**Portable stereotactic arm: product brief**

**Who needs it and why**
- Field and small hospitals that must place a needle in the brain without a fixed operating robot.
- A portable arm: the surgeon moves it by hand while a laptop shows the needle's line on the scan. It then holds still while the needle goes in.
- The first arms must reach surgeons soon, so small changes between batches must stay cheap.

**Use**
- Reach: at least 430 mm from the pad's centre, towards the patient.
- Payload at the guide: 0.5 kg.
- Locked, it holds weight and payload at least twice over in any position. A further 10 N push at the guide must not make it creep.
- Let go while free, it stays put, also without power and on a table tilted by 10°.
- If supply or cable fails, every joint locks within 1 s.
- Needle line within 1 mm after calibration, with a quick check on the arm itself before each use.
- Instruments of 2 to 4 mm, starting with 3 mm, electrically insulated from the arm.
- Needle depth limited over at least 55 mm and readable to 1 mm.

**Limits**
- Mass: 3 kg, for one person to carry.
- Foot: within a pad 90 mm square.
- A sterile drape covers the arm. The part that holds the instrument comes off by hand for sterilising.
- IEC 60601-1 applies.

**It must fit**
- The pad: four M6 screws on a 60 mm square, two 5 mm dowels 68 mm apart on its centre line.
- The controller: 24 V, 2 A, two data lines and screen, through one five-pin M12 A-coded plug.

**Making and cost**
- 20 a year. A premium product: accuracy and safety come before price.
- The maker is a precision machine shop. It has no money for moulds or dies, and one fitter builds each arm.
- Worn parts must be replaceable without scrapping their housings.

---

**What the joints must hold**

A needle needs a point and a direction, and its turn about itself doesn't matter, so five axes are just enough. I use an upright base axis, parallel shoulder and elbow hinges, a roll along the forearm and a wrist hinge across it. Links of 228 and 200 mm, with the needle 112 mm past the wrist, reach 540 mm.

The parts beyond the shoulder come to about 1.6 kg, centred some 0.28 m out. Stretched level, the shoulder carries 1.63 × 9.81 × 0.28 + 0.5 × 9.81 × 0.54 = 7.1 N m. The same sum gives about 3.0 N m at the elbow, 0.9 at the roll and 0.8 at the wrist. The base carries no weight on a level table, but 10 N sideways at full reach is 5.4 N m.

**Staying put without a counterweight**

A counterweight 80 mm behind the shoulder would need 7.1 / (9.81 × 0.08) = 9 kg, nearly three times the whole arm. Instead every lock is a brake that never quite lets go. Disc springs keep it dragging when free, and a motor-driven screw adds the full grip.

The estimated free drag is 8.8 N m at the shoulder, 5.0 at the elbow, 1.3 at the roll and 1.0 at the wrist, each above its load. The elbow has eight disc springs, as seven would give 3.4 N m, only 13% above its load. The base drags with 1.5 N m; a 10° tilt asks 7.1 × sin 10° = 1.2.

The price is hand force. Raising the stretched, loaded arm takes (8.8 + 7.1) / 0.54 = 29 N; lowering it takes 3 N. Raising the forearm alone takes (5.0 + 3.0) / 0.312 = 26 N.

**Locks that need no power to hold**

A plain electromagnetic brake of this size would hold under 1 N m by estimate. A screw multiplies a small motor's torque and stays where it stops. An M4 thread's lead is 0.7 / (π × 3.55) = 0.06, well under the greased thread's friction of 0.12. For 1100 N it asks 1100 × (0.7 / 2π + 0.12 × 1.77 / 0.87) = 0.39 N m. The 16 mm planetary motor is set to 0.42.

At base and roll, the axis runs along the limb, so motor, screw and a lined cone sit in line. The cone's half angle is 22°: its tangent, 0.40, just exceeds the lining's friction of 0.35, so it releases. At the base's 44 mm mean diameter it gives way at 0.35 × 1100 × 0.022 / sin 22° = 22.6 N m. A spring-steel diaphragm carries the torque without play.

Laid along a hinge, that lock would put about 100 mm of motor, cone and sensor beside the first bearing. The hinges therefore use a steel band round a 22 mm lining (17 mm at the wrist), closed by a wedge from the side, with the motor inside the arm. Its grip is about 1.8 × radius × force, so 1.8 × 0.011 × 1100 = 22 N m. The small N20 motor with an M3 screw gives 420 N, which would hold only 8.3 N m at the shoulder, too little for twice the load. It does suit roll and wrist, which give way at 6.4 and 5.5 N m.

Each shoulder or elbow motor ends 104.5 mm from its hinge. Two take 209 of the upper arm's 228 mm and leave 19 mm for their wires.

**No play between lock and needle**

A keyed fit with 0.01 mm of play, 6 mm from the shoulder axis, would move the needle 0.01 × 540 / 6 = 0.9 mm. So the upper arm, lower forearm, shoulder and elbow hubs and stem are bonded on their seats as well as screwed. The forearm's drum is only screwed on its 0.03 mm fit, which has to be tested.

Each shaft runs on two ball bearings preloaded by a wave washer. At the shoulder they stand 26.2 mm apart. Pushed sideways at full reach, the base lock slips at 22 / 0.54 = 41 N. At the base's end stop, though, a 100 N knock loads each bearing with 54 / 0.0262 = 2.1 kN. The closed lock's push can add up to half of its 1100 N, which brings one of them to 2.6 kN, over a 6903's static rating of about 2.5 kN. Each stop's single lug also presses on its own joint's bearings, with 54 / 0.0186 = 2.9 kN at the base and 54 / 0.0133 = 4.1 kN at the shoulder. Both are too much: these joints need larger bearings and stops further out, and the elbow's must be worked out likewise.

Magnetic encoders read the shafts directly. Mapped to 0.02°, one gives 0.19 mm at full reach. The upper arm bends too: with its top cut flat for the wiring it has about 10,500 mm⁴, so adding 5 N at the needle lowers it by about 0.3 mm through this tube alone. Calibration must therefore include the payload.

**A check point on the stand**

Putting the base joint straight on the column would save a plate, but cover the column's top. I set the joint 58 mm behind it. The cap stays open through a 17 mm hole and holds a 90° seat, where a probe in the guide checks the arm.

**Guiding and removing the instrument**

One holder is fixed and one slides on a dovetail rail, with 65.5 mm of travel and a tick each millimetre. Both take 8 mm PPSU bushes, which insulate the instrument and can be reamed for each size. With the holders closed up, the bushes guide over 30 mm. Their 0.05 mm of play then allows 0.05 × (½ + 100 / 30) = 0.19 mm at 100 mm below them.

A hand-turned collar draws a vee in the guide's shank onto a cross pin in the stem, so it returns without play. An O-ring on the stem holds the drape's cuff.

**Twenty arms from bar and plate**

Moulds and castings can't pay at this volume, so nearly every housing is a turned shape with a few milled cuts. Housings and arm tubes are 6061-T6, anodised. Shoulder and elbow hubs, hinge covers and lock sleeves are 7075-T6: at the shoulder stop, 100 N × 0.52 m on the sleeve's 16.9 / 13.4 mm neck gives 180 MPa, and its 6 kN of tightening at most 72 more, against a yield of about 500. Shafts and stem are 303 stainless, bands 42CrMo4, nuts phosphor bronze and linings phenolic laminate. Shoulder and elbow share shaft, drum, cover and, but for its disc springs, the lock. Bearings, motors, springs, glands and connectors are bought.

**Leads and a cut cable**

Each joint has a board and a 0.47 F reserve cell. From 5 to 3.3 V it gives ½ × 0.47 × (5² − 3.3²) = 3.3 J; closing is estimated at 2.4 J at most. A cut lead therefore closes every lock behind it. The boards before the cut still have supply and controller, so each board also closes its lock when another has been silent for 30 ms or reports its supply lost. The price is that one faulty board stops the whole arm, while its own lock, if free, may only drag. A cut motor lead is not covered: at shoulder, elbow and wrist these leads run outside too, and without its motor a lock can't close, but only drags with its springs.

The hinge shafts end in a magnet on one side and a closed hub on the other, so leads cross shoulder and elbow in outside loops, clamped by glands. Along the upper arm they lie under a screwed strip. At the base, one loose turn round the spindle allows ±150°.

**Building and repair**

The fitter builds stand and base joint first, then both hinges with their locks, and slides these into the upper arm. Pointed screws draw the arm home before the compound sets. Forearm, wrist and guide follow. The fixed holder is lined up with the slider on one mandrel before the carrier's dowel holes are reamed through it. For a new motor or lining the locks unscrew; a bonded joint in the way is warmed apart, and the arm is calibrated again.

**Check against the brief**

- Reach 430 mm from the pad's centre: met, 540 − 58 = 482 at the least.
- Payload 0.5 kg, held twice over: met by calculation; the shoulder is lowest at 22 / 7.1 = 3.1.
- Extra 10 N without creep: met by calculation. The base has 12 N m against 5.4, the roll 3.4 against about 2.2. Above 12 and 3.4 N m these cones creep as they wedge home.
- Stays put when free, tilted 10°: to be tested; base, shoulder and wrist have only about a quarter in hand. A slicker lining would let the arm sink onto the patient, so every joint's disc springs must suit the lowest friction measured; the 29 N may rise.
- Moved by hand: not shown; 29 N upwards is heavy, and surgeons must try whether they can aim against it.
- Locks within 1 s: missed if the motor lead of shoulder, elbow or wrist is cut, as that lock then only drags. Otherwise to be tested; estimated 0.03 + 0.7 = 0.73 s at the shoulder, also after a break between two joints.
- Within 1 mm: to be tested on a phantom. Check on the arm: the seat is there; the probe is still to be made and tried.
- Instruments: 3 mm met; other sizes need their own pair of bushes. Insulation to be tested.
- Depth: met, 65.5 mm, 1 mm ticks.
- Mass 3 kg: missed; estimated 3.3 kg. The 3.3 − 1.6 = 1.7 kg up to the shoulder must lose 0.3, and whatever the larger bearings and wider stops add. By volume, base block, column and offset plate are only 0.30 + 0.22 + 0.12 = 0.64 of it, so drum cover and neck must be thinned too, and the bending of all five be worked out again.
- Foot: met, 80 mm square, though plug and base joint overhang the pad. Pad pattern and M12 plug: met.
- Supply 24 V, 2 A: to be tested; all locks closing should draw 0.8 A.
- Removable guide: met; the drape's fit and repeated sterilising to be tested.
- IEC 60601-1: to be tested.
- Volume, tooling and cheap changes: met, no moulds or dies.
- Replaceable wear parts: met, at the price of rebonding and calibration.
- Cost: not costed.

The outside loops can snag, so the drape must leave them room.

I haven't yet put springs matched to the measured friction or the lighter stand and neck into the model below. The first hold up its release; the second do too, unless the buyer takes the extra mass. A cut motor lead has no cure yet, and holds it up as well: a second lead on its own path, and a second motor bridge in case a board fails, have to be worked out. The larger bearings and wider stops aren't in the model either, and must be before release.

design.py (build123d, millimetres) builds the pieces and their assembly, and ends with product, the parts list, where each made piece names the folder of its shop programs. Its other words: bodies: what moves as one, the first standing still; joins: how the copies of a body hold; joints: a tree, each at 0 in the pose drawn; stops: copies that meet at the end of a range; couples: gears, screws, belts and cables; springs: their two ends; cables: drawn only; order: each copy with the way it comes from, and how far; show: about six seconds of the product at work; stands: false if it is held, hung or bolted down; mounted: what a wall, door or bench holds; edge: stands at a table's edge; carries: the load of its use; yearly: how many are made in a year; spec: the ratings, loads, sizes and flows of such a product; drives: what moves each axis; tools: tool points with their payload; tolerances: datums, sizes and fits that matter, by piece. Part 1 of 4:

FILE: design.py
"""Portable five-axis stereotactic arm: moved by hand, read by magnetic encoders, locked by motor-driven friction locks."""

import math
from dataclasses import dataclass, replace

from build123d import *


# ---------------------------------------------------------------- axes, ranges and pose
BASE_OFFSET = 58  # the base axis stands this far behind the column
SHOULDER_Z = 322
UPPER_ARM_L = 228
ARM_ASIDE = 34  # the upper arm lies beside the plane of neck and forearm
FOREARM_L = 200
STEM_ASIDE = 25.6
YAW, PITCH, BEND, TWIST, TILT = 30, -14.5, 47.5, 16, 105
YAW_RANGE, PITCH_RANGE, BEND_RANGE, TWIST_RANGE, TILT_RANGE = (-150, 150), (-45, 100), (-135, 135), (-150, 150), (-110, 110)

# ---------------------------------------------------------------- shop sizes
GAP = 0.4  # between links that turn on each other
SLIP = 0.03  # off a spigot or sliding shaft
GLUE = 0.05  # on a seat that is bonded
PIN_TIGHT = 0.02  # off the reamer for a dowel that is pressed in
EDGE = 0.4  # lead-in and broken edges
SUNK = 0.2  # countersunk heads lie this far under the face
PITCHES = {1.6: 0.35, 2: 0.4, 2.5: 0.45, 3: 0.5, 4: 0.7, 5: 0.8, 6: 1, 16: 1.5}
CLEARANCE = {1.6: 1.8, 2: 2.4, 2.5: 2.9, 3: 3.4, 4: 4.5, 5: 5.5, 6: 6.6}
CAP_HEAD = {1.6: (3, 1.5), 2: (3.8, 1.5), 2.5: (4.5, 2), 3: (5.5, 2.5), 4: (7, 3), 5: (8.5, 4), 6: (10, 5)}  # ISO 4762: head, key
SUNK_HEAD = {2: (4.48, 1.3), 2.5: (5.6, 1.5), 3: (6.72, 2), 4: (8.96, 2.5)}  # ISO 10642: head, key
UP, DOWN = (Align.CENTER, Align.CENTER, Align.MIN), (Align.CENTER, Align.CENTER, Align.MAX)

# bought parts
# Pressed bearing seats are k5 on shafts, and all are H7 in housings; they are drawn at the nominal size
BASE_BEARING, HINGE_BEARING, ROLL_BEARING, WRIST_BEARING = (20, 32, 7), (17, 30, 7), (17, 26, 5), (10, 19, 5)  # ISO 15: 6804, 6903, 6803, 6800
BASE_MAIN_BEARING, ROLL_MAIN_BEARING = (25, 37, 7), BASE_BEARING  # 6805 and 6804: they take the thrust of the cone locks
BASE_WAVE, HINGE_WAVE, ROLL_WAVE, WRIST_WAVE = (31.6, 26.4, 0.4, 1.6), (29.6, 24.7, 0.4, 1.5), (25.6, 21.4, 0.3, 1.4), (18.6, 15.3, 0.25, 1)
THRUST_BORE, THRUST_D, THRUST_H = 6, 12, 4.5  # F6-12M
MOTOR_W, MOTOR_H, MOTOR_GEARS, MOTOR_CAN, MOTOR_BACK = 12, 10, 9, 15, 27  # N20
MOTOR_SHAFT, MOTOR_FLAT, MOTOR_SHAFT_L, MOTOR_BOSS, MOTOR_APART, MOTOR_TAGS = 3, 2.5, 10, 4, 9, 8
PLANET_D, PLANET_GEARS, PLANET_CAN, PLANET_BACK = 16, 30.5, 26, 58.5
PLANET_SHAFT_L, PLANET_BOSS, PLANET_BOSS_H, PLANET_APART, PLANET_THREAD_L = 12, 6, 1.2, 10, 4
STOP_PIN_D, STOP_PIN_L, STOP_PIN_IN = 3, 8, 1.6  # ISO 8734, and how far it reaches into its groove
KEY_PIN_D, KEY_PIN_L, KEY_PIN_IN, DOWEL_D = 3, 10, 6, 2  # ISO 8734, and how deep it is pressed in; the small dowels are ISO 2338
DISC_A, DISC_B, DISC_C, SMALL_DISC = (12.5, 6.2, 0.7), (12.5, 6.2, 0.5), (12.5, 6.2, 0.35), (10, 5.2, 0.4)  # DIN 2093: outside, bore, thickness; free, they are 1, 0.85, 0.8 and 0.7 high
CELL_L, CELL_W, CELL_T = 21, 14, 3.2  # a flat supercapacitor
MAGNET_D, SMALL_MAGNET_D, MAGNET_H = 10, 6, 2.5
WIRE_D, MOTOR_LEAD_D, LEAD_D, TRUNK_D = 0.7, 1.6, 2.4, 7
MOTOR_BUSH, LARGE_BUSH = (5, MOTOR_LEAD_D, 7, 1.2, 2.4), (11, TRUNK_D, 15, 2, 4)  # hole, lead, flange, its height, shank length
BUSH_TIGHT, BUSH_LIP = 0.2, 0.5
GLAND, TWIN_GLAND, GLAND_PITCH, GLAND_IN, GLAND_H = (6, 8), (8, 10), 0.75, 3, 7.5  # thread and key; the thread's length; the height outside
TWIN_BORES = ((0.9, LEAD_D), (-1.4, MOTOR_LEAD_D))  # off centre, and across
SOCKET_THREAD, SOCKET_TAIL, SOCKET_FACE, SOCKET_CUPS, PLUG_REACH, PLUG_L = 16, 15, 4, 4, 8.5, 55  # M12 A-coded, IEC 61076-2-101
CONTACTS = [(1.945, 1.945), (-1.945, 1.945), (-1.945, -1.945), (1.945, -1.945), (0, 0)]


# ---------------------------------------------------------------- features
@dataclass(frozen=True)
class Holes:
    """Like holes, each along -z of its place. kind: drill, ream, tap or flat; sink: countersink at the face; head: counterbore and its depth; fine: a fine pitch."""

    places: list
    d: float
    depth: float
    kind: str = "drill"
    through: bool = False
    sink: float = 0
    head: tuple = ()
    fine: float = 0

    @property
    def pitch(self):
        return self.fine or PITCHES[self.d]

    @property
    def seats(self):
        """Where the screws bear."""
        return [place * Pos(0, 0, -(self.head[1] if self.head else SUNK if self.sink else 0)) for place in self.places]

    @property
    def drilled(self):
        """Depth of the full diameter of the drill."""
        return self.depth + (2.5 * self.pitch if self.kind == "tap" and not self.through else 0)


def drill(*groups):
    for holes in groups:
        with Locations(*holes.places):
            Cylinder(holes.d / 2, holes.depth, align=DOWN, mode=Mode.SUBTRACT)
            if holes.drilled > holes.depth:
                Cylinder((holes.d - holes.pitch) / 2, holes.drilled, align=DOWN, mode=Mode.SUBTRACT)
            if holes.sink:
                with Locations((0, 0, 1)):
                    Cone(holes.d / 4, holes.sink / 2 + 1, holes.sink / 2 + 1 - holes.d / 4, align=DOWN, mode=Mode.SUBTRACT)
            if holes.head:
                Cylinder(holes.head[0] / 2, holes.head[1], align=DOWN, mode=Mode.SUBTRACT)


def sunk_holes(places, screw, depth):
    return Holes(places, CLEARANCE[screw], depth, through=True, sink=round(SUNK_HEAD[screw][0] + 2 * SUNK, 2))


def gland_holes(places, depth, gland=GLAND):
    return Holes(places, gland[0], depth, "tap", True, fine=GLAND_PITCH)


def on_top(points, z):
    return [Pos(x, y, z) for x, y in points]


def underneath(points, z):
    return [Pos(x, y, z) * Rot(180, 0, 0) for x, y in points]


def round_about(d, z, angles):
    return [Rot(0, 0, angle) * Pos(d / 2, 0, z) * Rot(0, 90, 0) for angle in angles]


def ring(radius, angles, centre=(0, 0)):
    return [(centre[0] + radius * math.cos(math.radians(a)), centre[1] + radius * math.sin(math.radians(a))) for a in angles]


SQUARE, DIAGONAL, ACROSS = (0, 90, 180, 270), (45, 135, 225, 315), (0, 180)


def half_section(outline):
    """The section of a turned piece, through corners (diameter, z); a third number chamfers that corner, or rounds it if negative."""
    with BuildSketch(Plane.XZ) as section:
        with BuildLine():
            Polyline([(d / 2, z) for d, z, *_ in outline], close=True)
        make_face()
        for d, z, size in (corner for corner in outline if len(corner) == 3):
            corner = section.vertices().sort_by_distance((d / 2, z))[0]
            chamfer(corner, size) if size > 0 else fillet(corner, -size)
    return section.sketch


def rounded_outline(corners, plane):
    """A flat outline; a third number rounds that corner."""
    with BuildSketch(plane) as outline:
        with BuildLine():
            Polyline([corner[:2] for corner in corners], close=True)
        make_face()
        for u, v, radius in (corner for corner in corners if len(corner) == 3):
            fillet(outline.vertices().sort_by_distance((u, v))[0], radius)
    return outline.sketch


def arc_slot(radius, first, last, width, z):
    with BuildSketch(Plane.XY.offset(z)) as slot:
        SlotArc(Edge.make_circle(radius, start_angle=first, end_angle=last), width)
    return slot.sketch


@dataclass(frozen=True)
class StopGroove:
    """An arc groove in a face. Its ends meet a pin, or a lug that spans an angle, when that stands at the two angles."""

    radius: float
    width: float
    angles: tuple
    depth: float
    span: float = 0
    play: float = 0.2

    @property
    def lug_height(self):
        return GAP + self.depth - self.play

    def sketch(self, z):
        more = self.span / 2 - math.degrees(self.play / 2 / self.radius)
        return arc_slot(self.radius, self.angles[0] - more, self.angles[1] + more, self.width + self.play, z)

    def lug(self, angle, z):
        return arc_slot(self.radius, angle - self.span / 2, angle + self.span / 2, self.width, z)


# ---------------------------------------------------------------- joint board
BOARD_D, BOARD_T, BOARD_SCREW_R, BOARD_PLUG_R, MOTOR_PLUG_X, BOARD_SOCKET_H, BOARD_PLUG_H = 28, 1.2, 11.2, 9, 5.5, 4.3, 6.3  # Molex Pico-Clasp, top entry, latching
BOARD_SEAT_D, BOARD_RIM = BOARD_D + 0.1, 1
BOARD_POINTS = ring(BOARD_SCREW_R, ACROSS)
SENSOR_RISE = 2.7  # from the magnet's face to the board: the sensor and its air gap
RELIEF_W, RELIEF_DEPTH = 16, 2.2  # room for the parts on the sensor side; beside it, where the board lies on metal, that side has no copper


def make_joint_board():
    with BuildPart() as board:
        Cylinder(BOARD_D / 2, BOARD_T, align=UP)
        drill(Holes(on_top(BOARD_POINTS, BOARD_T), 2.2, BOARD_T))
    return board.part


# ---------------------------------------------------------------- locks; z runs from the motor's face toward the lining
# lock        motor, N m   screw, N   holds without creep, N m   gives way at, N m   springs when free, N   drags then, N m   has to hold, stretched out, N m
# base        0.42         1100       12                         22                  75                     1.5               5.4, from 10 N sideways
# shoulder    0.42         1100       22                         22                  460                    8.8               7.1, weight and payload
# elbow       0.42         1100       22                         22                  270                    5.0               3.0
# roll        0.12         420        3.4                        6.4                 90                     1.3               0.9
# wrist       0.12         420        5.5                        5.5                 90                     1.0               0.8
# Friction is 0.35 on the linings, 0.1 in the cups (phosphate and dry film) and 0.12 in the greased threads, which lock themselves. Between its two torques a cone wedges home.
# No lock ever lets go: freed, it is a brake that disc springs apply, and that holds the stretched arm and its payload without power. The hand moves the arm against that drag.
LOCK_LIFTS = [0.1, 0.3, 0.1, 0.1, 0.1]  # counted in the ripple of the motor's current, from where the plunger's nose lifts, so that wear drops out; each is trimmed on test to give its drag
LOCK_STROKE = 0.6


@dataclass(frozen=True)
class LockScrew:
    """It sits on the motor's shaft and bears through a thrust bearing on the wall that holds the motor."""

    thread: float
    relief: tuple
    wall: float
    collar_d: float
    collar_end: float
    end: float
    shaft_l: float
    set_d: float
    set_l: float
    set_z: float

    @property
    def pitch(self):
        return PITCHES[self.thread]

    @property
    def collar_z(self):
        return self.wall + THRUST_H

    @property
    def thread_z(self):
        return self.collar_end + self.relief[1]

    @property
    def nut_back(self):
        return self.collar_end + LOCK_STROKE

    @property
    def outline(self):
        return [(MOTOR_SHAFT, self.wall + 0.4), (THRUST_BORE - SLIP, self.wall + 0.4, 0.3), (THRUST_BORE - SLIP, self.collar_z), (self.collar_d, self.collar_z, 0.2), (self.collar_d, self.collar_end, 0.2),
                (self.relief[0], self.collar_end), (self.relief[0], self.thread_z), (self.thread, self.thread_z), (self.thread, self.end, 0.4), (0, self.end), (0, self.shaft_l + 0.3), (MOTOR_SHAFT, self.shaft_l + 0.3)]

    @property
    def set_hole(self):
        return Holes(round_about(self.collar_d, self.set_z, [90]), self.set_d, self.collar_d / 2 - 1, "tap", True)

    def turn(self, stroke):
        return 360 * stroke / self.pitch


SMALL_SCREW = LockScrew(thread=3, relief=(2.3, 1), wall=3.2, collar_d=10, collar_end=12, end=19.2, shaft_l=MOTOR_SHAFT_L, set_d=2, set_l=3, set_z=9.3)
LARGE_SCREW = LockScrew(thread=4, relief=(3, 1.5), wall=4, collar_d=11, collar_end=14.5, end=27, shaft_l=PLANET_SHAFT_L, set_d=3, set_l=4, set_z=10.6)
LOCK_BORE, LARGE_LOCK_BORE, MOTOR_PILOT = 12.5, 13.4, MOTOR_BOSS + 0.2
MOTOR_SEAT = [(MOTOR_PILOT, 0)]
PLANET_SEAT = [(MOTOR_PILOT, PLANET_BOSS_H + 0.2), (PLANET_BOSS + GLUE, PLANET_BOSS_H + 0.2), (PLANET_BOSS + GLUE, 0)]
MOTOR_HOLES = Holes(on_top(ring(MOTOR_APART / 2, ACROSS), SMALL_SCREW.wall), CLEARANCE[1.6], SMALL_SCREW.wall, through=True, head=(3.2, 1.7))
PLANET_HOLES = Holes(on_top(ring(PLANET_APART / 2, ACROSS), LARGE_SCREW.wall), MOTOR_HOLES.d, LARGE_SCREW.wall, through=True, head=MOTOR_HOLES.head)


def make_screw(sizes):
    with BuildPart() as screw:
        revolve(half_section(sizes.outline), Axis.Z)
        drill(sizes.set_hole)
    return screw.part


def make_lock_screw():
    return make_screw(SMALL_SCREW)


def make_hinge_lock_screw():
    return make_screw(LARGE_SCREW)


def make_turned(outline, *holes):
    with BuildPart() as part:
        revolve(half_section(outline), Axis.Z)
        drill(*holes)
    return part.part


# plungers
GUIDE_PIN_D, GUIDE_PIN_L, CONE_PIN_L, GUIDE_PIN_IN, NOSE_IN = 2, 3, 8, 1.8, 0.8  # the last two: how far a pin reaches into its keyway, and a nose into its recess
KEYWAY_W, PLUNGER_PLAY = GUIDE_PIN_D + 0.04, 0.1


@dataclass(frozen=True)
class Plunger:
    """The screw's nut. A stack of disc springs sits on its nose. Locked, as drawn, the nose itself bears; freed, only the springs do."""

    screw: LockScrew
    bore: float
    nose_d: float
    body: float
    stack: float

    @property
    def front(self):
        return self.screw.nut_back + self.body

    @property
    def seat(self):
        return self.front + self.stack

    @property
    def end(self):
        return self.seat + NOSE_IN

    @property
    def recess(self):
        return self.nose_d + 0.5

    @property
    def pin_z(self):
        return self.screw.nut_back + GUIDE_PIN_D / 2 + 0.5

    @property
    def pin_tip(self):
        return self.bore / 2 - GUIDE_PIN_IN

    @property
    def keyway_end(self):
        return self.pin_z + LOCK_STROKE + 0.3

    @property
    def keyway_floor(self):
        return self.pin_tip - 0.2

    @property
    def outline(self):
        back = self.screw.nut_back
        return [(self.screw.thread, back), (self.bore - PLUNGER_PLAY, back, EDGE), (self.bore - PLUNGER_PLAY, self.front), (self.nose_d, self.front), (self.nose_d, self.end), (self.screw.thread, self.end)]

    def pin_hole(self, outside, angle):
        return Holes(round_about(outside, self.pin_z, [angle]), GUIDE_PIN_D - PIN_TIGHT, (outside - self.bore) / 2 + 0.5, "ream", True)

    def pin_at(self, angle):
        return round_about(2 * self.pin_tip, self.pin_z, [angle])[0]


SMALL_PLUNGER = Plunger(SMALL_SCREW, LOCK_BORE, nose_d=5, body=4.6, stack=2.4)
HINGE_PLUNGER = Plunger(LARGE_SCREW, LARGE_LOCK_BORE, nose_d=6, body=7.6, stack=4.8)
BASE_PLUNGER = replace(HINGE_PLUNGER, body=4.6, stack=2)
PLUNGERS = [BASE_PLUNGER, HINGE_PLUNGER, HINGE_PLUNGER, SMALL_PLUNGER, SMALL_PLUNGER]
DRAG_STACKS = [(DISC_C, 3), (DISC_A, 6), (DISC_B, 8), (SMALL_DISC, 4), (SMALL_DISC, 4)]  # so many in series


def make_keyed_nut(sizes):
    with BuildPart() as plunger:
        revolve(half_section(sizes.outline), Axis.Z)
        with BuildSketch(Plane.XZ.offset(-sizes.keyway_floor)):
            with Locations((0, sizes.keyway_end / 2)):
                SlotCenterToCenter(sizes.keyway_end, KEYWAY_W, rotation=90)
        extrude(amount=-sizes.bore, mode=Mode.SUBTRACT)
    return plunger.part


def make_plunger():
    return make_keyed_nut(SMALL_PLUNGER)


def make_hinge_plunger():
    return make_keyed_nut(HINGE_PLUNGER)


def make_base_plunger():
    return make_keyed_nut(BASE_PLUNGER)


# ring lock of the three hinges
# A thin steel band, screwed to its housing at the heel, grips a lining on the shaft with 1.8 x radius x the screw's force (1.55 x at the wrist).
# Its two ends form a wedge with flat faces. The plunger pushes a cup with a vee slot onto it, which floats in the sleeve, and whose closed floor keeps the screw's grease off the lining.
# The band is bored 0.06 over the lining, and the springs close it; 0.05 more or less changes the locked torque by 2% and the drag by 6% at most.
LUG_SLOPE = math.tan(math.radians(25))
LUG_TIP_W, LUG_CORNER, RING_WALL, RING_PLAY, RING_FILLET, RING_SLIT, RING_SCREW, HEEL_W = 5, 0.3, 1, 0.06, 2.5, 1, 4, 8
CUP_L, CUP_BITE, CUP_DEPTH, CUP_CORNER, CUP_FLOAT = 5.5, 1.5, 2.8, 1.1, 0.3
CUP_MOUTH_L = 3.2  # the wrist's cup is turned down at its mouth, which runs in between the axle's foot and the wheel
KEY_HOLE_D = 3.5


def wedge_at(depth):
    """The wedge's half width, so far from its tip."""
    return LUG_TIP_W / 2 + depth * LUG_SLOPE


@dataclass(frozen=True)
class RingLock:
    """From the hinge's axis: the journal, the lining and the housing's bore across; the wedge's tip and the sleeve's nose along the lock."""

    plunger: Plunger
    journal: float
    lining: float
    housing: float
    width: float
    lug_width: float
    heel: tuple
    tip: float
    nose: float
    d: float
    thread: float
    pitch: float
    mouth_d: float = 0

    @property
    def reach(self):
        """To the motor's face."""
        return self.tip - CUP_BITE + CUP_L + self.plunger.seat

    @property
    def end(self):
        return self.reach - self.nose

    @property
    def ring(self):
        bore, outside = self.lining + RING_PLAY, self.housing - RING_PLAY
        return [(bore, -self.width / 2, 0.2), (outside, -self.width / 2), (outside, self.width / 2), (bore, self.width / 2, 0.2)]

    @property
    def heel_threads(self):
        return Holes([place for z in self.heel for place in round_about(self.housing, z, [180])], RING_SCREW, (self.housing - self.lining) / 2 + 0.3, "tap", True)

    def heel_holes(self, outside, z):
        return sunk_holes([place for step in self.heel for place in round_about(outside, z + step, [180])], RING_SCREW, (outside - self.housing) / 2 + 0.3)

    def sleeve_hole(self, outside, z, head=()):
        return Holes(round_about(outside, z, [0]), self.thread, 9, "tap", True, head=head, fine=self.pitch)

    def lining_outline(self, length):
        return [(self.journal + GLUE, 0), (self.lining, 0, 0.3), (self.lining, length, 0.3), (self.journal + GLUE, length)]

    @property
    def pin_hole(self):
        return self.plunger.pin_hole(self.d, 90)

    @property
    def key_holes(self):
        return Holes(round_about(self.d, self.plunger.screw.set_z, (90, 270)), KEY_HOLE_D, 2.5, through=True)

    @property
    def cup(self):
        d, recess = self.plunger.bore - CUP_FLOAT, self.plunger.recess
        step = [(d, CUP_L - CUP_MOUTH_L), (self.mouth_d, CUP_L - CUP_MOUTH_L)] if self.mouth_d else []
        return [(recess, 0), (d, 0), *step, (self.mouth_d or d, CUP_L, 0.3), (0, CUP_L), (0, NOSE_IN), (recess, NOSE_IN)]


HINGE_LOCK = RingLock(HINGE_PLUNGER, journal=19, lining=22, housing=HINGE_BEARING[1], width=16, lug_width=8, heel=(-5, 5), tip=14.5, nose=12.6, d=17, thread=18, pitch=0.75)
WRIST_LOCK = RingLock(SMALL_PLUNGER, journal=14, lining=17, housing=24, width=10, lug_width=10, heel=(0,), tip=11.4, nose=12.2, d=15, thread=15, pitch=1, mouth_d=10.4)
# The wrist's sleeve is a hollow bolt: a pin spanner that straddles the motor tightens it to 6 N m, and its head draws the forearm's saddle onto the hub with 2 kN.
SLEEVE_HEAD_D, SLEEVE_THREAD_L = 16.2, 6
SLEEVE = [*MOTOR_SEAT, (SLEEVE_HEAD_D, 0, 0.3), (SLEEVE_HEAD_D, SMALL_SCREW.wall), (WRIST_LOCK.d, SMALL_SCREW.wall), (WRIST_LOCK.d, WRIST_LOCK.end, 0.5), (LOCK_BORE, WRIST_LOCK.end, 0.2),
          (LOCK_BORE, SMALL_SCREW.wall), (MOTOR_PILOT, SMALL_SCREW.wall)]
SPANNER_HOLES = Holes(underneath(ring(6.3, (90, 270)), 0), 2, 2, "flat")
# A hinge's sleeve is tightened into its drum to 15 N m, 6 kN, on a collar that seats all round. At the stop's 52 N m its rounded thread relief has 180 MPa, and 80 MPa when the lock slips.
# The arm is bonded on collar, sleeve and saddle. Two pointed set screws bear on the rear flank of a vee groove, and draw it home before the compound sets; they have 0.4 of draw to spare.
SLEEVE_COLLAR_D, SLEEVE_SEAT, SLEEVE_COLLAR_L, SLEEVE_RELIEF_D, SLEEVE_RELIEF_L, SLEEVE_RELIEF_R = 21, 17.5, 9, 16.9, 1.3, 0.4  # the seat is from the hinge's axis
DRAW_Z, DRAW_D, DRAW_FLOOR_W, DRAW_LEFT, STRIP_TIP_ROOM = 2.2, 14.6, 0.8, 0.4, (16, 7, 10)  # the last is a groove for the tip of the strip's screw: diameter, from, to
DRAW_DEPTH = (HINGE_LOCK.d - DRAW_D) / 2
DRAW_GROOVE = [(HINGE_LOCK.d, DRAW_Z - DRAW_DEPTH), (DRAW_D, DRAW_Z), (DRAW_D, DRAW_Z + DRAW_FLOOR_W), (HINGE_LOCK.d, DRAW_Z + DRAW_FLOOR_W + DRAW_DEPTH)]
SLEEVE_SHOULDER = HINGE_LOCK.reach - SLEEVE_SEAT
SLEEVE_COLLAR_Z, SLEEVE_THREAD_Z = SLEEVE_SHOULDER - SLEEVE_COLLAR_L, SLEEVE_SHOULDER + SLEEVE_RELIEF_L
SLEEVE_RELIEF = [(SLEEVE_RELIEF_D, SLEEVE_SHOULDER, -SLEEVE_RELIEF_R), (SLEEVE_RELIEF_D, SLEEVE_THREAD_Z - (HINGE_LOCK.thread - SLEEVE_RELIEF_D) / 2), (HINGE_LOCK.thread, SLEEVE_THREAD_Z)]
HINGE_SLEEVE = [*PLANET_SEAT, (HINGE_LOCK.d, 0, 0.3), *DRAW_GROOVE, (HINGE_LOCK.d, STRIP_TIP_ROOM[1]), STRIP_TIP_ROOM[:2], STRIP_TIP_ROOM[::2], (HINGE_LOCK.d, STRIP_TIP_ROOM[2]),
                (HINGE_LOCK.d, SLEEVE_COLLAR_Z, -0.5), (SLEEVE_COLLAR_D, SLEEVE_COLLAR_Z, 0.5), (SLEEVE_COLLAR_D, SLEEVE_SHOULDER), *SLEEVE_RELIEF, (HINGE_LOCK.thread, HINGE_LOCK.end, 0.5),
                (LARGE_LOCK_BORE, HINGE_LOCK.end, 0.3), (LARGE_LOCK_BORE, LARGE_SCREW.wall), (MOTOR_PILOT, LARGE_SCREW.wall)]


def make_lock_sleeve():
    return make_turned(SLEEVE, MOTOR_HOLES, SPANNER_HOLES, WRIST_LOCK.key_holes, WRIST_LOCK.pin_hole)


def make_hinge_lock_sleeve():
    return make_turned(HINGE_SLEEVE, PLANET_HOLES, HINGE_LOCK.key_holes, HINGE_LOCK.pin_hole)


def cup_slot():
    """In y and z; it runs on past the cup's mouth."""
    side = [(wedge_at(CUP_BITE - CUP_DEPTH), CUP_L - CUP_DEPTH, CUP_CORNER), (wedge_at(CUP_BITE + CUP_DEPTH), CUP_L + CUP_DEPTH, CUP_CORNER)]
    return rounded_outline(side + [(-y, z, radius) for y, z, radius in reversed(side)], Plane.YZ)


def make_cup(lock):
    with BuildPart() as cup:
        revolve(half_section(lock.cup), Axis.Z)
        extrude(cup_slot(), amount=lock.plunger.bore, both=True, mode=Mode.SUBTRACT)
    return cup.part


def make_lock_cup():
    return make_cup(WRIST_LOCK)


def make_hinge_lock_cup():
    return make_cup(HINGE_LOCK)


def band_outline(lock, wedge):
    """The band with its heel, and with or without its wedge."""
    band, tip = (lock.lining + RING_PLAY) / 2 + RING_WALL, lock.tip + RING_PLAY / 2
    with BuildSketch() as outline:
        Circle(band)
        Rectangle(lock.housing / 2 + 0.5, HEEL_W, align=(Align.MAX, Align.CENTER))
        if wedge:
            depth = tip - 0.8 * band
            Polygon((tip - depth, -wedge_at(depth)), (tip, -wedge_at(0)), (tip, wedge_at(0)), (tip - depth, wedge_at(depth)), align=None)
            fillet(outline.vertices().group_by(Axis.X)[-1], LUG_CORNER)
        fillet(outline.vertices().filter_by(lambda corner: abs(corner.center().length - band) < 0.01 and abs(corner.Y) > 1), RING_FILLET)
    return outline.sketch


def make_clamp_ring(lock):
    with BuildPart() as clamp:
        extrude(band_outline(lock, False), amount=lock.width / 2, both=True)
        extrude(band_outline(lock, True), amount=lock.lug_width / 2, both=True)
        revolve(half_section(lock.ring), Axis.Z, mode=Mode.INTERSECT)
        Box(lock.housing, RING_SLIT, 2 * lock.width, align=(Align.MIN, Align.CENTER, Align.CENTER), mode=Mode.SUBTRACT)
        drill(lock.heel_threads)
    return clamp.part


def make_hinge_clamp_ring():
    return make_clamp_ring(HINGE_LOCK)


def make_wrist_clamp_ring():
    return make_clamp_ring(WRIST_LOCK)


# cone lock of base and forearm
# The plunger pushes a lined cone into a cup on the spindle. A ring of spring steel is screwed to the plate at two places, and to the cone at the two between.
# It carries the torque, and bends as the lining wears; the posts only carry the board. The plate's four screws are of class 10.9, and tightened to 1.5 N m.
FLANK = 22  # half angle of the cone: just too steep to stick
SLOPE = math.tan(math.radians(FLANK))
LOCK_FLANGE, LOCK_RIB_W, LOCK_RIB_H, DIAPHRAGM_T, LINING_L, CONE_PIN_ANGLE = 3, 16, 7, 0.5, 6.5, 45
NOTCH_W, NOTCH_R, CONE_WINDOW = 8, 7.3, (8.6, 4.4, 2.1)  # cable ways, with tumbled edges; the last is length, width and corner
POST_D, POST_L, POST_RISE = 4, 32, 9.8  # the last is from the cone's front to the board
CONE_LUG_Z = LOCK_RIB_H + DIAPHRAGM_T
CUP_D, CUP_BORE, CUP_HEAD, DRILL_POINT = 33, 30, 3.1, math.tan(math.radians(20)) / 2  # the cup round the board, and its floor's thickness under the magnet's face
GUIDE_POST = [(0, 0), (POST_D - SLIP, 0, EDGE), (POST_D - SLIP, POST_L, 0.3), (0, POST_L)]
POST_HOLE = Holes([Pos(0, 0, POST_L)], 2, 4.5, "tap")


@dataclass(frozen=True)
class ConeLock:
    """screw_r and screw_d: the diaphragm's screws; seat_d and cone_d: the lining's bore and small end; front: of the cone; tip_hole: where the lock screw passes the cone."""

    plunger: Plunger
    motor_seat: list
    motor_holes: Holes
    plate_d: float
    screw_r: float
    screw_d: float
    diaphragm_bore: float
    seat_d: float
    cone_d: float
    rim_d: float
    front: float
    tip_hole: float

    @property
    def back(self):
        return self.plunger.screw.nut_back

    @property
    def lining_back(self):
        return self.front - LINING_L

    @property
    def diaphragm_d(self):
        return self.plate_d - 1

    @property
    def diaphragm_hole(self):
        return self.screw_d + 0.2

    @property
    def lug_w(self):
        return self.screw_d + 4

    @property
    def lug_r(self):
        return math.floor(self.screw_r - 4.5)

    @property
    def post_end(self):
        return self.front + POST_RISE

    @property
    def magnet(self):
        return self.post_end + BOARD_T + SENSOR_RISE

    @property
    def shoulder(self):
        """Of the spindle, for its main bearing."""
        return self.magnet + CUP_HEAD + 1

    @property
    def cup_floor(self):
        return self.magnet + 0.4

    @property
    def spindle_floor(self):
        return self.shoulder + 5

    def cone_at(self, z):
        return self.cone_d + 2 * (self.front - z) * SLOPE

    @property
    def plate(self):
        wall, bore = self.plunger.screw.wall, self.plunger.bore
        return [*self.motor_seat, (self.plate_d - 0.06, 0, EDGE), (self.plate_d - 0.06, LOCK_RIB_H, 0.2), (bore, LOCK_RIB_H, 0.3), (bore, wall), (MOTOR_PILOT, wall)]

    @property
    def plate_holes(self):
        return Holes(on_top(ring(self.screw_r, DIAGONAL), LOCK_FLANGE), CLEARANCE[3], LOCK_FLANGE, through=True)

    @property
    def rib_threads(self):
        return Holes(on_top(ring(self.screw_r, ACROSS), LOCK_RIB_H), self.screw_d, LOCK_RIB_H, "tap", True)

    @property
    def post_seats(self):
        depth = LOCK_RIB_H + POST_L - self.post_end
        return Holes(on_top(BOARD_POINTS, LOCK_RIB_H), POST_D, depth, "ream", math.isclose(depth, LOCK_RIB_H))

    @property
    def cone(self):
        nut = self.plunger
        return [(nut.bore, self.back, 0.3), (2 * self.lug_r, self.back), (2 * self.lug_r, CONE_LUG_Z), (self.diaphragm_d, CONE_LUG_Z, 0.2), (self.diaphragm_d, self.lining_back), (self.seat_d - 0.06, self.lining_back),
                (self.seat_d - 0.06, self.front, EDGE), (self.tip_hole, self.front), (self.tip_hole, nut.end), (nut.recess, nut.end), (nut.recess, nut.seat), (nut.bore, nut.seat)]

    @property
    def flats(self):
        return self.seat_d + 0.2

    @property
    def post_holes(self):
        return Holes(on_top(BOARD_POINTS, self.front), POST_D + 0.4, self.front - self.back, through=True)

    @property
    def lug_threads(self):
        through = 2 * self.screw_r - self.screw_d > self.seat_d  # where they pass beside the lining's seat
        return Holes(underneath(ring(self.screw_r, (90, 270)), CONE_LUG_Z), self.screw_d, self.lining_back - CONE_LUG_Z if through else 7, "tap", through)

    @property
    def pin_hole(self):
        return self.plunger.pin_hole(self.diaphragm_d, CONE_PIN_ANGLE)

    @property
    def lining_cone(self):
        return [(self.cone_at(self.lining_back + 0.5), self.lining_back + 0.5), (self.cone_d, self.front)]

    @property
    def lining(self):
        return [(self.seat_d, self.lining_back, 0.3), (self.lining_cone[0][0], self.lining_back), *self.lining_cone, (self.seat_d, self.front)]

    @property
    def diaphragm_seats(self):
        return [*on_top(ring(self.screw_r, ACROSS), CONE_LUG_Z), *underneath(ring(self.screw_r, (90, 270)), LOCK_RIB_H)]


BASE_CONE = ConeLock(BASE_PLUNGER, PLANET_SEAT, PLANET_HOLES, plate_d=48, screw_r=20, screw_d=4, diaphragm_bore=33, seat_d=39, cone_d=41.6, rim_d=49.5, front=24.7, tip_hole=CLEARANCE[4])
ROLL_CONE = ConeLock(SMALL_PLUNGER, MOTOR_SEAT, MOTOR_HOLES, plate_d=41, screw_r=17.2, screw_d=3, diaphragm_bore=28.8, seat_d=28.2, cone_d=30.6, rim_d=38.5, front=22.2, tip_hole=0)
LINING_KEY_WAYS = Holes(on_top(ring(ROLL_CONE.screw_r, ACROSS), ROLL_CONE.front), 3.2, LINING_L, "flat", True)  # a hexagon key reaches the diaphragm's screws through them


def spindle(lock, main, top, top_z, end, bore, step=()):
    """A shaft with the lock's cup and the magnet's seat at its head. The main bearing is pressed on a short seat; the top one slides down to a shoulder and is set with retaining compound."""
    mouth, throat_d, waist_d = lock.lining_back + 1, lock.cone_d - 0.6, lock.cone_d + 2.4
    throat, back = lock.front + (lock.cone_d - throat_d) / 2 / SLOPE, lock.magnet + CUP_HEAD
    wide = throat_d > CUP_BORE + 1  # the base's cup narrows behind its cone
    shoulder, seat_end, middle, tail = main[0] + 2.6, lock.shoulder + main[2] + 0.5, top[0] + 2, top[0] - 0.02
    tip = [(tail, step[1] - EDGE), step, (step[0], end, 0.5)] if step else [(tail, end, 0.5)]
    return [(0, lock.magnet + MAGNET_H), (MAGNET_D + GLUE, lock.magnet + MAGNET_H), (MAGNET_D + GLUE, lock.cup_floor), (CUP_BORE, lock.cup_floor), *[(CUP_BORE, throat + 2.5)] * wide, (throat_d, throat),
            (lock.cone_at(mouth), mouth), (lock.rim_d, mouth, 0.3), (lock.rim_d, lock.front - 3.2), (waist_d, lock.front + 1.8), *[(CUP_D, lock.front + 5.3)] * wide, (CUP_D, back, EDGE), (shoulder, back),
            (shoulder, lock.shoulder), (main[0], lock.shoulder), (main[0], seat_end, 0.3), (middle, seat_end), (middle, top_z), (tail, top_z), *tip, (bore, end, 0.4), (bore, lock.spindle_floor),
            (0, lock.spindle_floor - bore * DRILL_POINT)]


def make_plate(lock):
    with BuildPart() as plate:
        revolve(half_section(lock.plate), Axis.Z)
        with Locations(*on_top(ring((LOCK_RIB_W + lock.plate_d) / 2, (90, 270)), LOCK_FLANGE)):
            Box(lock.plate_d, lock.plate_d, LOCK_RIB_H, align=UP, mode=Mode.SUBTRACT)  # a rib is left between them
        with BuildSketch():
            with PolarLocations(NOTCH_R + lock.plate_d / 2, 2, 90):
                SlotOverall(lock.plate_d, NOTCH_W)
        extrude(amount=LOCK_RIB_H, mode=Mode.SUBTRACT)
        drill(lock.motor_holes, lock.plate_holes, lock.post_seats, lock.rib_threads)
    return plate.part


def make_lock_plate():
    return make_plate(ROLL_CONE)


def make_base_lock_plate():
    return make_plate(BASE_CONE)


def make_guide_post():
    return make_turned(GUIDE_POST, POST_HOLE)


def make_flat_ring(lock):
    with BuildPart() as diaphragm:
        with BuildSketch():
            Circle(lock.diaphragm_d / 2)
            Circle(lock.diaphragm_bore / 2, mode=Mode.SUBTRACT)
            with PolarLocations(lock.screw_r, 4):
                Circle(lock.diaphragm_hole / 2, mode=Mode.SUBTRACT)
        extrude(amount=DIAPHRAGM_T)
    return diaphragm.part


def make_diaphragm():
    return make_flat_ring(ROLL_CONE)


def make_base_diaphragm():
    return make_flat_ring(BASE_CONE)


def cone_windows(lock):
    with BuildSketch(Plane.XY.offset(lock.back)) as windows:
        with Locations(*ring(NOTCH_R + CONE_WINDOW[1] / 2, (90, 270))):
            RectangleRounded(*CONE_WINDOW)
    return windows.sketch


def make_cone(lock):
    size = lock.diaphragm_d
    with BuildPart() as cone:
        revolve(half_section(lock.cone), Axis.Z)
        with Locations(*on_top(ring((lock.lug_w + size) / 2, ACROSS), lock.back)):
            Box(size, size, lock.back, align=DOWN, mode=Mode.SUBTRACT)  # two lugs are left
        Box(lock.flats, 2 * size, 2 * lock.front, align=UP, mode=Mode.INTERSECT)
        extrude(cone_windows(lock), amount=lock.front, mode=Mode.SUBTRACT)
        drill(lock.post_holes, lock.lug_threads, lock.pin_hole)
    return cone.part


def make_lock_cone():
    return make_cone(ROLL_CONE)


def make_base_lock_cone():
    return make_cone(BASE_CONE)


def make_cone_lining():
    return make_turned(ROLL_CONE.lining, LINING_KEY_WAYS)


def make_base_cone_lining():
    return make_turned(BASE_CONE.lining)


# ---------------------------------------------------------------- base and column; z from the table
BLOCK_W, BLOCK_H, BLOCK_CORNER = 80, 30, 2
POCKET_W, POCKET_CORNER, LEDGE_Z, WELL_W, WELL_L, WELL_CORNER, WELL_Z = 56, 13, 6, 28, 52, 7, 2.5
PILOT_D, PILOT_H = 60, 2.5
MOUNT_SQUARE, MOUNT_DOWELS = 60, 68  # mounting face: four M6 and two 5 H7
SOCKET_X, SOCKET_Z = -12, 16
INTERFACE_W, INTERFACE_L, INTERFACE_T, INTERFACE_Y, INTERFACE_HOLES = 44, 32, 1.6, -8, (36, 24)
INLET, OUTLET = (-7, 11), (-5.5, -8)  # the interface board's two plugs
REFERENCE_D = 6  # a 90 degree seat in the closed cap: a probe in the guide is set into it to check the arm before each use
FLANGE_D, FLANGE_TOP, FLANGE_SCREW_R, COLUMN_D, COLUMN_BORE, COLUMN_CAP = 80, 43, 33.5, 52, 47, 7
PLATE_Z, PLATE_TOP, PLATE_NOSE_R, PLATE_SCREW_R, PLATE_HOLE_D, PLATE_RECESS = 127, 137, 28, 16.5, 17, 2
TRUNK_Z, TRUNK_ANGLE = 66, 150  # where the thick cable leaves the column
INTERFACE_POINTS = [(x * INTERFACE_HOLES[0] / 2, y * INTERFACE_HOLES[1] / 2) for x in (-1, 1) for y in (-1, 1)]
BLOCK_BOARD_HOLES = Holes(on_top([(x, y + INTERFACE_Y) for x, y in INTERFACE_POINTS], LEDGE_Z), 2.5, LEDGE_Z, "tap", True)
BLOCK_FLANGE_HOLES = Holes(on_top(ring(FLANGE_SCREW_R, SQUARE), BLOCK_H), 4, 9.5, "tap")
BLOCK_MOUNT_HOLES = Holes(underneath(ring(MOUNT_SQUARE / math.sqrt(2), DIAGONAL), 0), 6, 13, "tap")
BLOCK_DOWEL_HOLES = Holes(underneath(ring(MOUNT_DOWELS / 2, ACROSS), 0), 5, 8, "ream")
BLOCK_SOCKET_HOLE = Holes([Pos(SOCKET_X, BLOCK_W / 2, SOCKET_Z) * Rot(-90, 0, 0)], SOCKET_THREAD, 16, "tap", True)


def make_base_block():
    with BuildPart() as block:
        with BuildSketch():
            RectangleRounded(BLOCK_W, BLOCK_W, BLOCK_CORNER)
        extrude(amount=BLOCK_H)
        with BuildSketch(Plane.XY.offset(LEDGE_Z)):
            RectangleRounded(POCKET_W, POCKET_W, POCKET_CORNER)
        extrude(amount=BLOCK_H, mode=Mode.SUBTRACT)
        with BuildSketch(Plane.XY.offset(WELL_Z)):
            RectangleRounded(WELL_W, WELL_L, WELL_CORNER)
        extrude(amount=BLOCK_H, mode=Mode.SUBTRACT)
        with Locations((0, 0, BLOCK_H)):
            Cylinder(PILOT_D / 2, PILOT_H + 0.5, align=DOWN, mode=Mode.SUBTRACT)
        drill(BLOCK_BOARD_HOLES, BLOCK_FLANGE_HOLES, BLOCK_MOUNT_HOLES, BLOCK_DOWEL_HOLES, BLOCK_SOCKET_HOLE)
    return block.part


def make_interface_board():
    with BuildPart() as board:
        with BuildSketch():
            RectangleRounded(INTERFACE_W, INTERFACE_L, 3)
        extrude(amount=INTERFACE_T)
        drill(Holes(on_top(INTERFACE_POINTS, INTERFACE_T), 2.7, INTERFACE_T))
    return board.part


COLUMN_TOP = PLATE_Z + PLATE_RECESS
COLUMN = [(PILOT_D - 4, BLOCK_H - PILOT_H, EDGE), (PILOT_D - 0.05, BLOCK_H - PILOT_H, EDGE), (PILOT_D - 0.05, BLOCK_H), (FLANGE_D, BLOCK_H, EDGE), (FLANGE_D, FLANGE_TOP, 0.6),
          (COLUMN_D - 0.05, FLANGE_TOP, -1), (COLUMN_D - 0.05, COLUMN_TOP, EDGE), (REFERENCE_D, COLUMN_TOP), (0, COLUMN_TOP - REFERENCE_D / 2), (0, COLUMN_TOP - COLUMN_CAP),
          (COLUMN_BORE, COLUMN_TOP - COLUMN_CAP), (COLUMN_BORE, FLANGE_TOP - 4), (PILOT_D - 4, FLANGE_TOP - 4)]
COLUMN_FLANGE_HOLES = Holes(on_top(ring(FLANGE_SCREW_R, SQUARE), FLANGE_TOP), CLEARANCE[4], FLANGE_TOP - BLOCK_H, through=True, head=(8, 5))
COLUMN_TOP_HOLES = Holes(on_top(ring(PLATE_SCREW_R, SQUARE), COLUMN_TOP), 4, COLUMN_CAP, "tap", True)
COLUMN_CABLE_HOLE = Holes(round_about(COLUMN_D, TRUNK_Z, [TRUNK_ANGLE]), LARGE_BUSH[0], 4, through=True)


def make_column():
    with BuildPart() as column:
        revolve(half_section(COLUMN), Axis.Z)
        drill(COLUMN_FLANGE_HOLES, COLUMN_TOP_HOLES, COLUMN_CABLE_HOLE)
    return column.part


DRUM_D, DRUM_BORE, DRUM_TOP, COVER_TOP = 67, 63, 204, 214
TIE_R, PLATE_BOSS_H, RISER_R, RISER_END, BASE_LOCK_Z = 27.5, 2, 25.5, 25.5, 132.5
MOTOR_ROOM, KEY_WAY_END = (26, 26.4, 2.6), BASE_CONE.screw_r  # width, length, corner; the base joint's cell is bonded on one of its walls
STUB_D, STUB_BORE, STUB_Z = 20, 18.4, 69  # the lower cover reaches down round the lock motor, behind the column
LOWER_COVER_D, LOWER_COVER_Z, LOWER_COVER_WALL, LOWER_FLANGE_D, LOWER_FLANGE_H, LOWER_PILOT = 46, 100, 1.5, 63, 1.5, 1
LOWER_CABLE_Z, LOWER_CABLE_ANGLE = 113, 55
BASE_CENTRE = (0, BASE_OFFSET)
PLATE_COLUMN_HOLES = sunk_holes(on_top(ring(PLATE_SCREW_R, SQUARE), PLATE_TOP), 4, PLATE_TOP - PLATE_Z)
PLATE_LOCK_HOLES = Holes(on_top(ring(BASE_CONE.screw_r, DIAGONAL, BASE_CENTRE), BASE_LOCK_Z), 3, BASE_LOCK_Z - PLATE_Z, "tap", True)
PLATE_TIE_HOLES = Holes(underneath(ring(TIE_R, DIAGONAL, BASE_CENTRE), PLATE_Z), CLEARANCE[4], PLATE_TOP + PLATE_BOSS_H - PLATE_Z, through=True, head=(8, 4.5))
PLATE_COVER_HOLES = Holes(underneath(ring(TIE_R, ACROSS, BASE_CENTRE), PLATE_Z), 3, 7.5, "tap")


def plate_outline():
    lean = math.degrees(math.asin((DRUM_D / 2 - PLATE_NOSE_R) / BASE_OFFSET))
    with BuildSketch() as outline:
        Circle(PLATE_NOSE_R)
        with Locations(BASE_CENTRE):
            Circle(DRUM_D / 2)
        Polygon(*ring(PLATE_NOSE_R, (180 + lean, -lean)), *ring(DRUM_D / 2, (-lean, 180 + lean), BASE_CENTRE), align=None)
    return outline.sketch


def motor_room():
    """The opening for the lock motor, with a notch for the lead that goes up the arm. It and the notch opposite let a key reach the cone's two screws."""
    with BuildSketch() as room:
        with Locations(BASE_CENTRE):
            RectangleRounded(*MOTOR_ROOM)
        with Locations((0, BASE_OFFSET + (RISER_END - KEY_WAY_END) / 2)):
            SlotCenterToCenter(RISER_END + KEY_WAY_END, NOTCH_W, rotation=90)
    return room.sketch


def make_offset_plate():
    with BuildPart() as plate:
        extrude(Pos(0, 0, PLATE_Z) * plate_outline(), amount=PLATE_TOP - PLATE_Z)
        with Locations((*BASE_CENTRE, PLATE_TOP)):
            Cylinder((DRUM_BORE - 0.05) / 2, PLATE_BOSS_H, align=UP)
        with Locations((*BASE_CENTRE, BASE_LOCK_Z)):
            Cylinder(BASE_CONE.plate_d / 2, BLOCK_H, align=UP, mode=Mode.SUBTRACT)
        with Locations((*BASE_CENTRE, PLATE_Z)):
            Cylinder((LOWER_COVER_D + 0.1) / 2, LOWER_PILOT + 0.2, align=UP, mode=Mode.SUBTRACT)
        with Locations((0, 0, PLATE_Z)):
            Cylinder(COLUMN_D / 2, PLATE_RECESS, align=UP, mode=Mode.SUBTRACT)
            Cylinder(PLATE_HOLE_D / 2, PLATE_TOP - PLATE_Z, align=UP, mode=Mode.SUBTRACT)
        extrude(Pos(0, 0, PLATE_Z) * motor_room(), amount=BLOCK_H, mode=Mode.SUBTRACT)
        drill(PLATE_COLUMN_HOLES, PLATE_LOCK_HOLES, PLATE_TIE_HOLES, PLATE_COVER_HOLES)
    return plate.part


LOWER_BORE = LOWER_COVER_D - 2 * LOWER_COVER_WALL
LOWER_FLOOR, STUB_FLOOR = LOWER_COVER_Z + LOWER_COVER_WALL, STUB_Z + LOWER_COVER_WALL
LOWER_COVER = [(0, STUB_Z), (STUB_D, STUB_Z, 0.8), (STUB_D, LOWER_COVER_Z, -1), (LOWER_COVER_D, LOWER_COVER_Z, 0.8), (LOWER_COVER_D, PLATE_Z - LOWER_FLANGE_H), (LOWER_FLANGE_D, PLATE_Z - LOWER_FLANGE_H, 0.3),
               (LOWER_FLANGE_D, PLATE_Z), (LOWER_COVER_D, PLATE_Z), (LOWER_COVER_D, PLATE_Z + LOWER_PILOT, 0.3), (LOWER_BORE, PLATE_Z + LOWER_PILOT), (LOWER_BORE, LOWER_FLOOR), (STUB_BORE, LOWER_FLOOR, 0.5),
               (STUB_BORE, STUB_FLOOR), (0, STUB_FLOOR)]
LOWER_COVER_HOLES = Holes(underneath(ring(TIE_R, ACROSS), PLATE_Z - LOWER_FLANGE_H), CLEARANCE[3], LOWER_FLANGE_H, through=True)
LOWER_CABLE_HOLE = Holes(round_about(LOWER_COVER_D, LOWER_CABLE_Z, [LOWER_CABLE_ANGLE]), LARGE_BUSH[0], 3, through=True)


def make_lower_cover():
    with BuildPart() as cover:
        revolve(half_section(LOWER_COVER), Axis.Z)
        drill(LOWER_COVER_HOLES, LOWER_CABLE_HOLE)
    return cover.part


# base joint: bearings, stop and cable chamber
BASE_LOW_BEARING = BASE_LOCK_Z + BASE_CONE.shoulder
BASE_TOP_BEARING = COVER_TOP - BASE_BEARING[2]
WEB_Z, WEB_TOP, COVER_SPIGOT = BASE_LOW_BEARING + 1.5, BASE_LOW_BEARING + 9, 4
BASE_SPINDLE_TOP, BASE_SPINDLE_BORE, SPINDLE_SLOT = 250, 16, (186, 197, 5)  # the slot for the lead: from, to, width
# The stops of all five axes bear 100 N on the guide with the arm stretched out.
BASE_STOP = StopGroove(18.6, 3.4, (180 - YAW_RANGE[1], 180 - YAW_RANGE[0]), 4.2, span=22)
CLAMP_ANGLE = -48  # the neck's clamp, from the plane of the arm
POST_ANGLE = 50  # where the lead leaves the shoulder post, likewise
BASE_DRUM = [(DRUM_BORE, PLATE_TOP, EDGE), (DRUM_D, PLATE_TOP, 0.3), (DRUM_D, DRUM_TOP, 0.3), (DRUM_BORE, DRUM_TOP, EDGE), (DRUM_BORE, WEB_TOP), (BASE_MAIN_BEARING[1] - 3, WEB_TOP),
             (BASE_MAIN_BEARING[1] - 3, BASE_LOW_BEARING + BASE_MAIN_BEARING[2]), (BASE_MAIN_BEARING[1], BASE_LOW_BEARING + BASE_MAIN_BEARING[2]), (BASE_MAIN_BEARING[1], WEB_Z, EDGE), (DRUM_BORE, WEB_Z)]

DRUM_TIE_HOLES = Holes(on_top(ring(TIE_R, DIAGONAL), WEB_TOP), CLEARANCE[4], WEB_TOP - WEB_Z, through=True)
DRUM_WEB_HOLES = Holes(on_top(ring(RISER_R, SQUARE), WEB_TOP), 10, WEB_TOP - WEB_Z, through=True)
DRUM_COVER = [(BASE_WAVE[1] - 0.4, DRUM_TOP - COVER_SPIGOT, EDGE), (DRUM_BORE - 0.08, DRUM_TOP - COVER_SPIGOT, EDGE), (DRUM_BORE - 0.08, DRUM_TOP), (DRUM_D, DRUM_TOP, 0.3), (DRUM_D, COVER_TOP, 0.8),
              (BASE_BEARING[1], COVER_TOP, 0.3), (BASE_BEARING[1], BASE_TOP_BEARING - BASE_WAVE[3]), (BASE_WAVE[1] - 0.4, BASE_TOP_BEARING - BASE_WAVE[3])]
COVER_TIE_HOLES = Holes(underneath(ring(TIE_R, DIAGONAL), DRUM_TOP - COVER_SPIGOT), 4, 8, "tap")
BASE_LUG_ANGLE = 180 + CLAMP_ANGLE
BASE_SPINDLE = spindle(BASE_CONE, BASE_MAIN_BEARING, BASE_BEARING, BASE_TOP_BEARING - BASE_LOCK_Z, BASE_SPINDLE_TOP - BASE_LOCK_Z, BASE_SPINDLE_BORE)


def make_base_drum():
    with BuildPart() as drum:
        revolve(half_section(BASE_DRUM), Axis.Z)
        drill(DRUM_TIE_HOLES, DRUM_WEB_HOLES)
    return drum.part


def make_drum_cover():
    with BuildPart() as cover:
        revolve(half_section(DRUM_COVER), Axis.Z)
        extrude(BASE_STOP.lug(BASE_LUG_ANGLE, COVER_TOP), amount=BASE_STOP.lug_height)
        drill(COVER_TIE_HOLES)
    return cover.part


def make_base_spindle():
    low, high, wide = SPINDLE_SLOT
    with BuildPart() as shaft:
        revolve(half_section(BASE_SPINDLE), Axis.Z)
        with BuildSketch(Plane.YZ):
            with Locations((0, (low + high) / 2 - BASE_LOCK_Z)):
                SlotCenterToCenter(high - low - wide, wide, rotation=90)
        extrude(amount=BASE_BEARING[0], mode=Mode.SUBTRACT)
    return shaft.part


# ---------------------------------------------------------------- neck and shoulder post; z from the table
NECK_D, NECK_TOP, SLIT_Z, SLIT_W, SLIT_END, SLIT_HOLE_D, CLAMP_X, CLAMP_Z, CLAMP_SEAT = 43, 274, 239, 1.2, 9.5, 4, -15, 229, 8
SAW_D, SAW_AT = 63, (-28.5, 213.5)  # the clamp's upright slit runs out as its saw leaves it
NECK_BORE, POST_SPIGOT, POST_BORE, POST_SCREW_Z = 36, 20, 30, 269.5
POST_BODY_D, POST_CONE_Z, POST_WAIST_Z, WAIST_D, POST_CABLE_Z = 38, 287, 300, 18, 280.5
SHAFT_FLAT, HUB_SCREW_SEAT, HUB_SCREW_ROOM = 6, 18, 11  # a hinge shaft's flat, and the head of the screw that draws it onto the post
KEY_PIN_R = 6.2  # two dowels beside that screw key the post, and likewise the forearm, to the shaft
NECK_Z = COVER_TOP + GAP
NECK = [(BASE_BEARING[0], COVER_TOP, 0.3), (BASE_BEARING[0] + 3.6, COVER_TOP), (BASE_BEARING[0] + 3.6, NECK_Z), (NECK_D, NECK_Z, 0.3), (NECK_D, NECK_TOP, 0.6), (NECK_BORE, NECK_TOP, EDGE),
        (NECK_BORE, BASE_SPINDLE_TOP), (BASE_BEARING[0], BASE_SPINDLE_TOP)]
NECK_FACING = Rot(90, 0, 0)  # holes that enter from -y
NECK_SLIT_HOLE = Holes([Pos(SLIT_END, -NECK_D / 2, SLIT_Z) * NECK_FACING], SLIT_HOLE_D, NECK_D, through=True)
# The clamp's screw is of class 10.9 and tightened to 6.5 N m, so that the base lock slips before the neck can turn on its spindle.
NECK_CLAMP_HOLE = Holes([Pos(CLAMP_X, -NECK_D / 2, CLAMP_Z) * NECK_FACING], CLEARANCE[5], NECK_D / 2, head=(10, NECK_D / 2 - CLAMP_SEAT))
NECK_CLAMP_THREAD = Holes([Pos(CLAMP_X, 0, CLAMP_Z) * NECK_FACING], 5, 18, "tap", True)
NECK_POST_HOLES = sunk_holes(round_about(NECK_D, POST_SCREW_Z, ACROSS), 3, 4)
SHOULDER_POST = [(POST_BORE, NECK_TOP - POST_SPIGOT, EDGE), (NECK_BORE - SLIP, NECK_TOP - POST_SPIGOT, EDGE), (NECK_BORE - SLIP, NECK_TOP), (POST_BODY_D, NECK_TOP), (POST_BODY_D, POST_CONE_Z),
                 (WAIST_D - GLUE, POST_WAIST_Z), (WAIST_D - GLUE, SHOULDER_Z - SHAFT_FLAT, EDGE), (CLEARANCE[6], SHOULDER_Z - SHAFT_FLAT), (CLEARANCE[6], SHOULDER_Z - HUB_SCREW_SEAT),
                 (HUB_SCREW_ROOM, SHOULDER_Z - HUB_SCREW_SEAT), (HUB_SCREW_ROOM, POST_WAIST_Z - 1), (POST_BORE, POST_CONE_Z - 0.5)]
POST_SCREW_HOLES = Holes(round_about(NECK_BORE, POST_SCREW_Z, [a + CLAMP_ANGLE - POST_ANGLE for a in ACROSS]), 3, 3.5, "tap", True)
POST_CABLE_HOLE = gland_holes(round_about(POST_BODY_D, POST_CABLE_Z, [0]), 5)
POST_KEY_HOLES = Holes(on_top(ring(KEY_PIN_R, [a + 90 - POST_ANGLE for a in ACROSS]), SHOULDER_Z - SHAFT_FLAT), KEY_PIN_D - PIN_TIGHT, KEY_PIN_IN, "ream")


def make_neck():
    with BuildPart() as neck:
        revolve(half_section(NECK), Axis.Z)
        extrude(BASE_STOP.sketch(NECK_Z), amount=BASE_STOP.depth, mode=Mode.SUBTRACT)
        with Locations((SLIT_END, 0, SLIT_Z)):
            Box(NECK_D, NECK_D + 2, SLIT_W, align=(Align.MAX, Align.CENTER, Align.CENTER), mode=Mode.SUBTRACT)
        with BuildSketch(Plane.XZ):
            with Locations(SAW_AT):
                Circle(SAW_D / 2)
        extrude(amount=SLIT_W / 2, both=True, mode=Mode.SUBTRACT)
        drill(NECK_SLIT_HOLE, NECK_CLAMP_HOLE, NECK_CLAMP_THREAD, NECK_POST_HOLES)
    return neck.part


def make_shoulder_post():
    with BuildPart() as post:
        revolve(half_section(SHOULDER_POST), Axis.Z)
        drill(POST_SCREW_HOLES, POST_CABLE_HOLE, POST_KEY_HOLES)
    return post.part


# ---------------------------------------------------------------- shoulder and elbow; z along the hinge from the hub's link, x toward the piece's own link
HINGE_D, HUB_FACE, HINGE_SEAM, CAP_SEAM = 41, 12, 18, 47
SHOULDER_HUB_D, SHOULDER_HUB_END, ELBOW_HUB_D, ELBOW_HUB_END, HUB_FLANGE_D, HUB_FLANGE_Z = 28, -15, 34, -20, 36, 9.2
SHOULDER_CAP_D, SHOULDER_CAP_END, ELBOW_CAP_D, ELBOW_CAP_END, CAP_WALL, BAND_BORE, BAND_W, BAND_T = 40, 70, 38, 74, 1.5, 39.1, 6, 0.8
HUB_BORE, HUB_BORE_END, HINGE_SHAFT_BORE = 16, -11, 9  # each hub is bonded on its shaft, and on the post or lid in its socket, so that the key pins have no play to give
HINGE_BEARINGS_Z, HINGE_END, CAP_BORE, CAP_SCREW_Z, CAP_SCREW_ANGLES, HINGE_SCREW_R = (17, 43.2), 54, 35, 51.9, (35, 215), 17.5
HINGE_SCREW_ANGLES = [angle + 60 for angle in SQUARE]
SEAT_SCREW_ANGLE, SEAT_SCREW_Z, SEAT_SCREW_L = 42, 21.5, 5  # finger tight, this set screw takes the play out of the sliding bearing's seat once the wave washer has set it
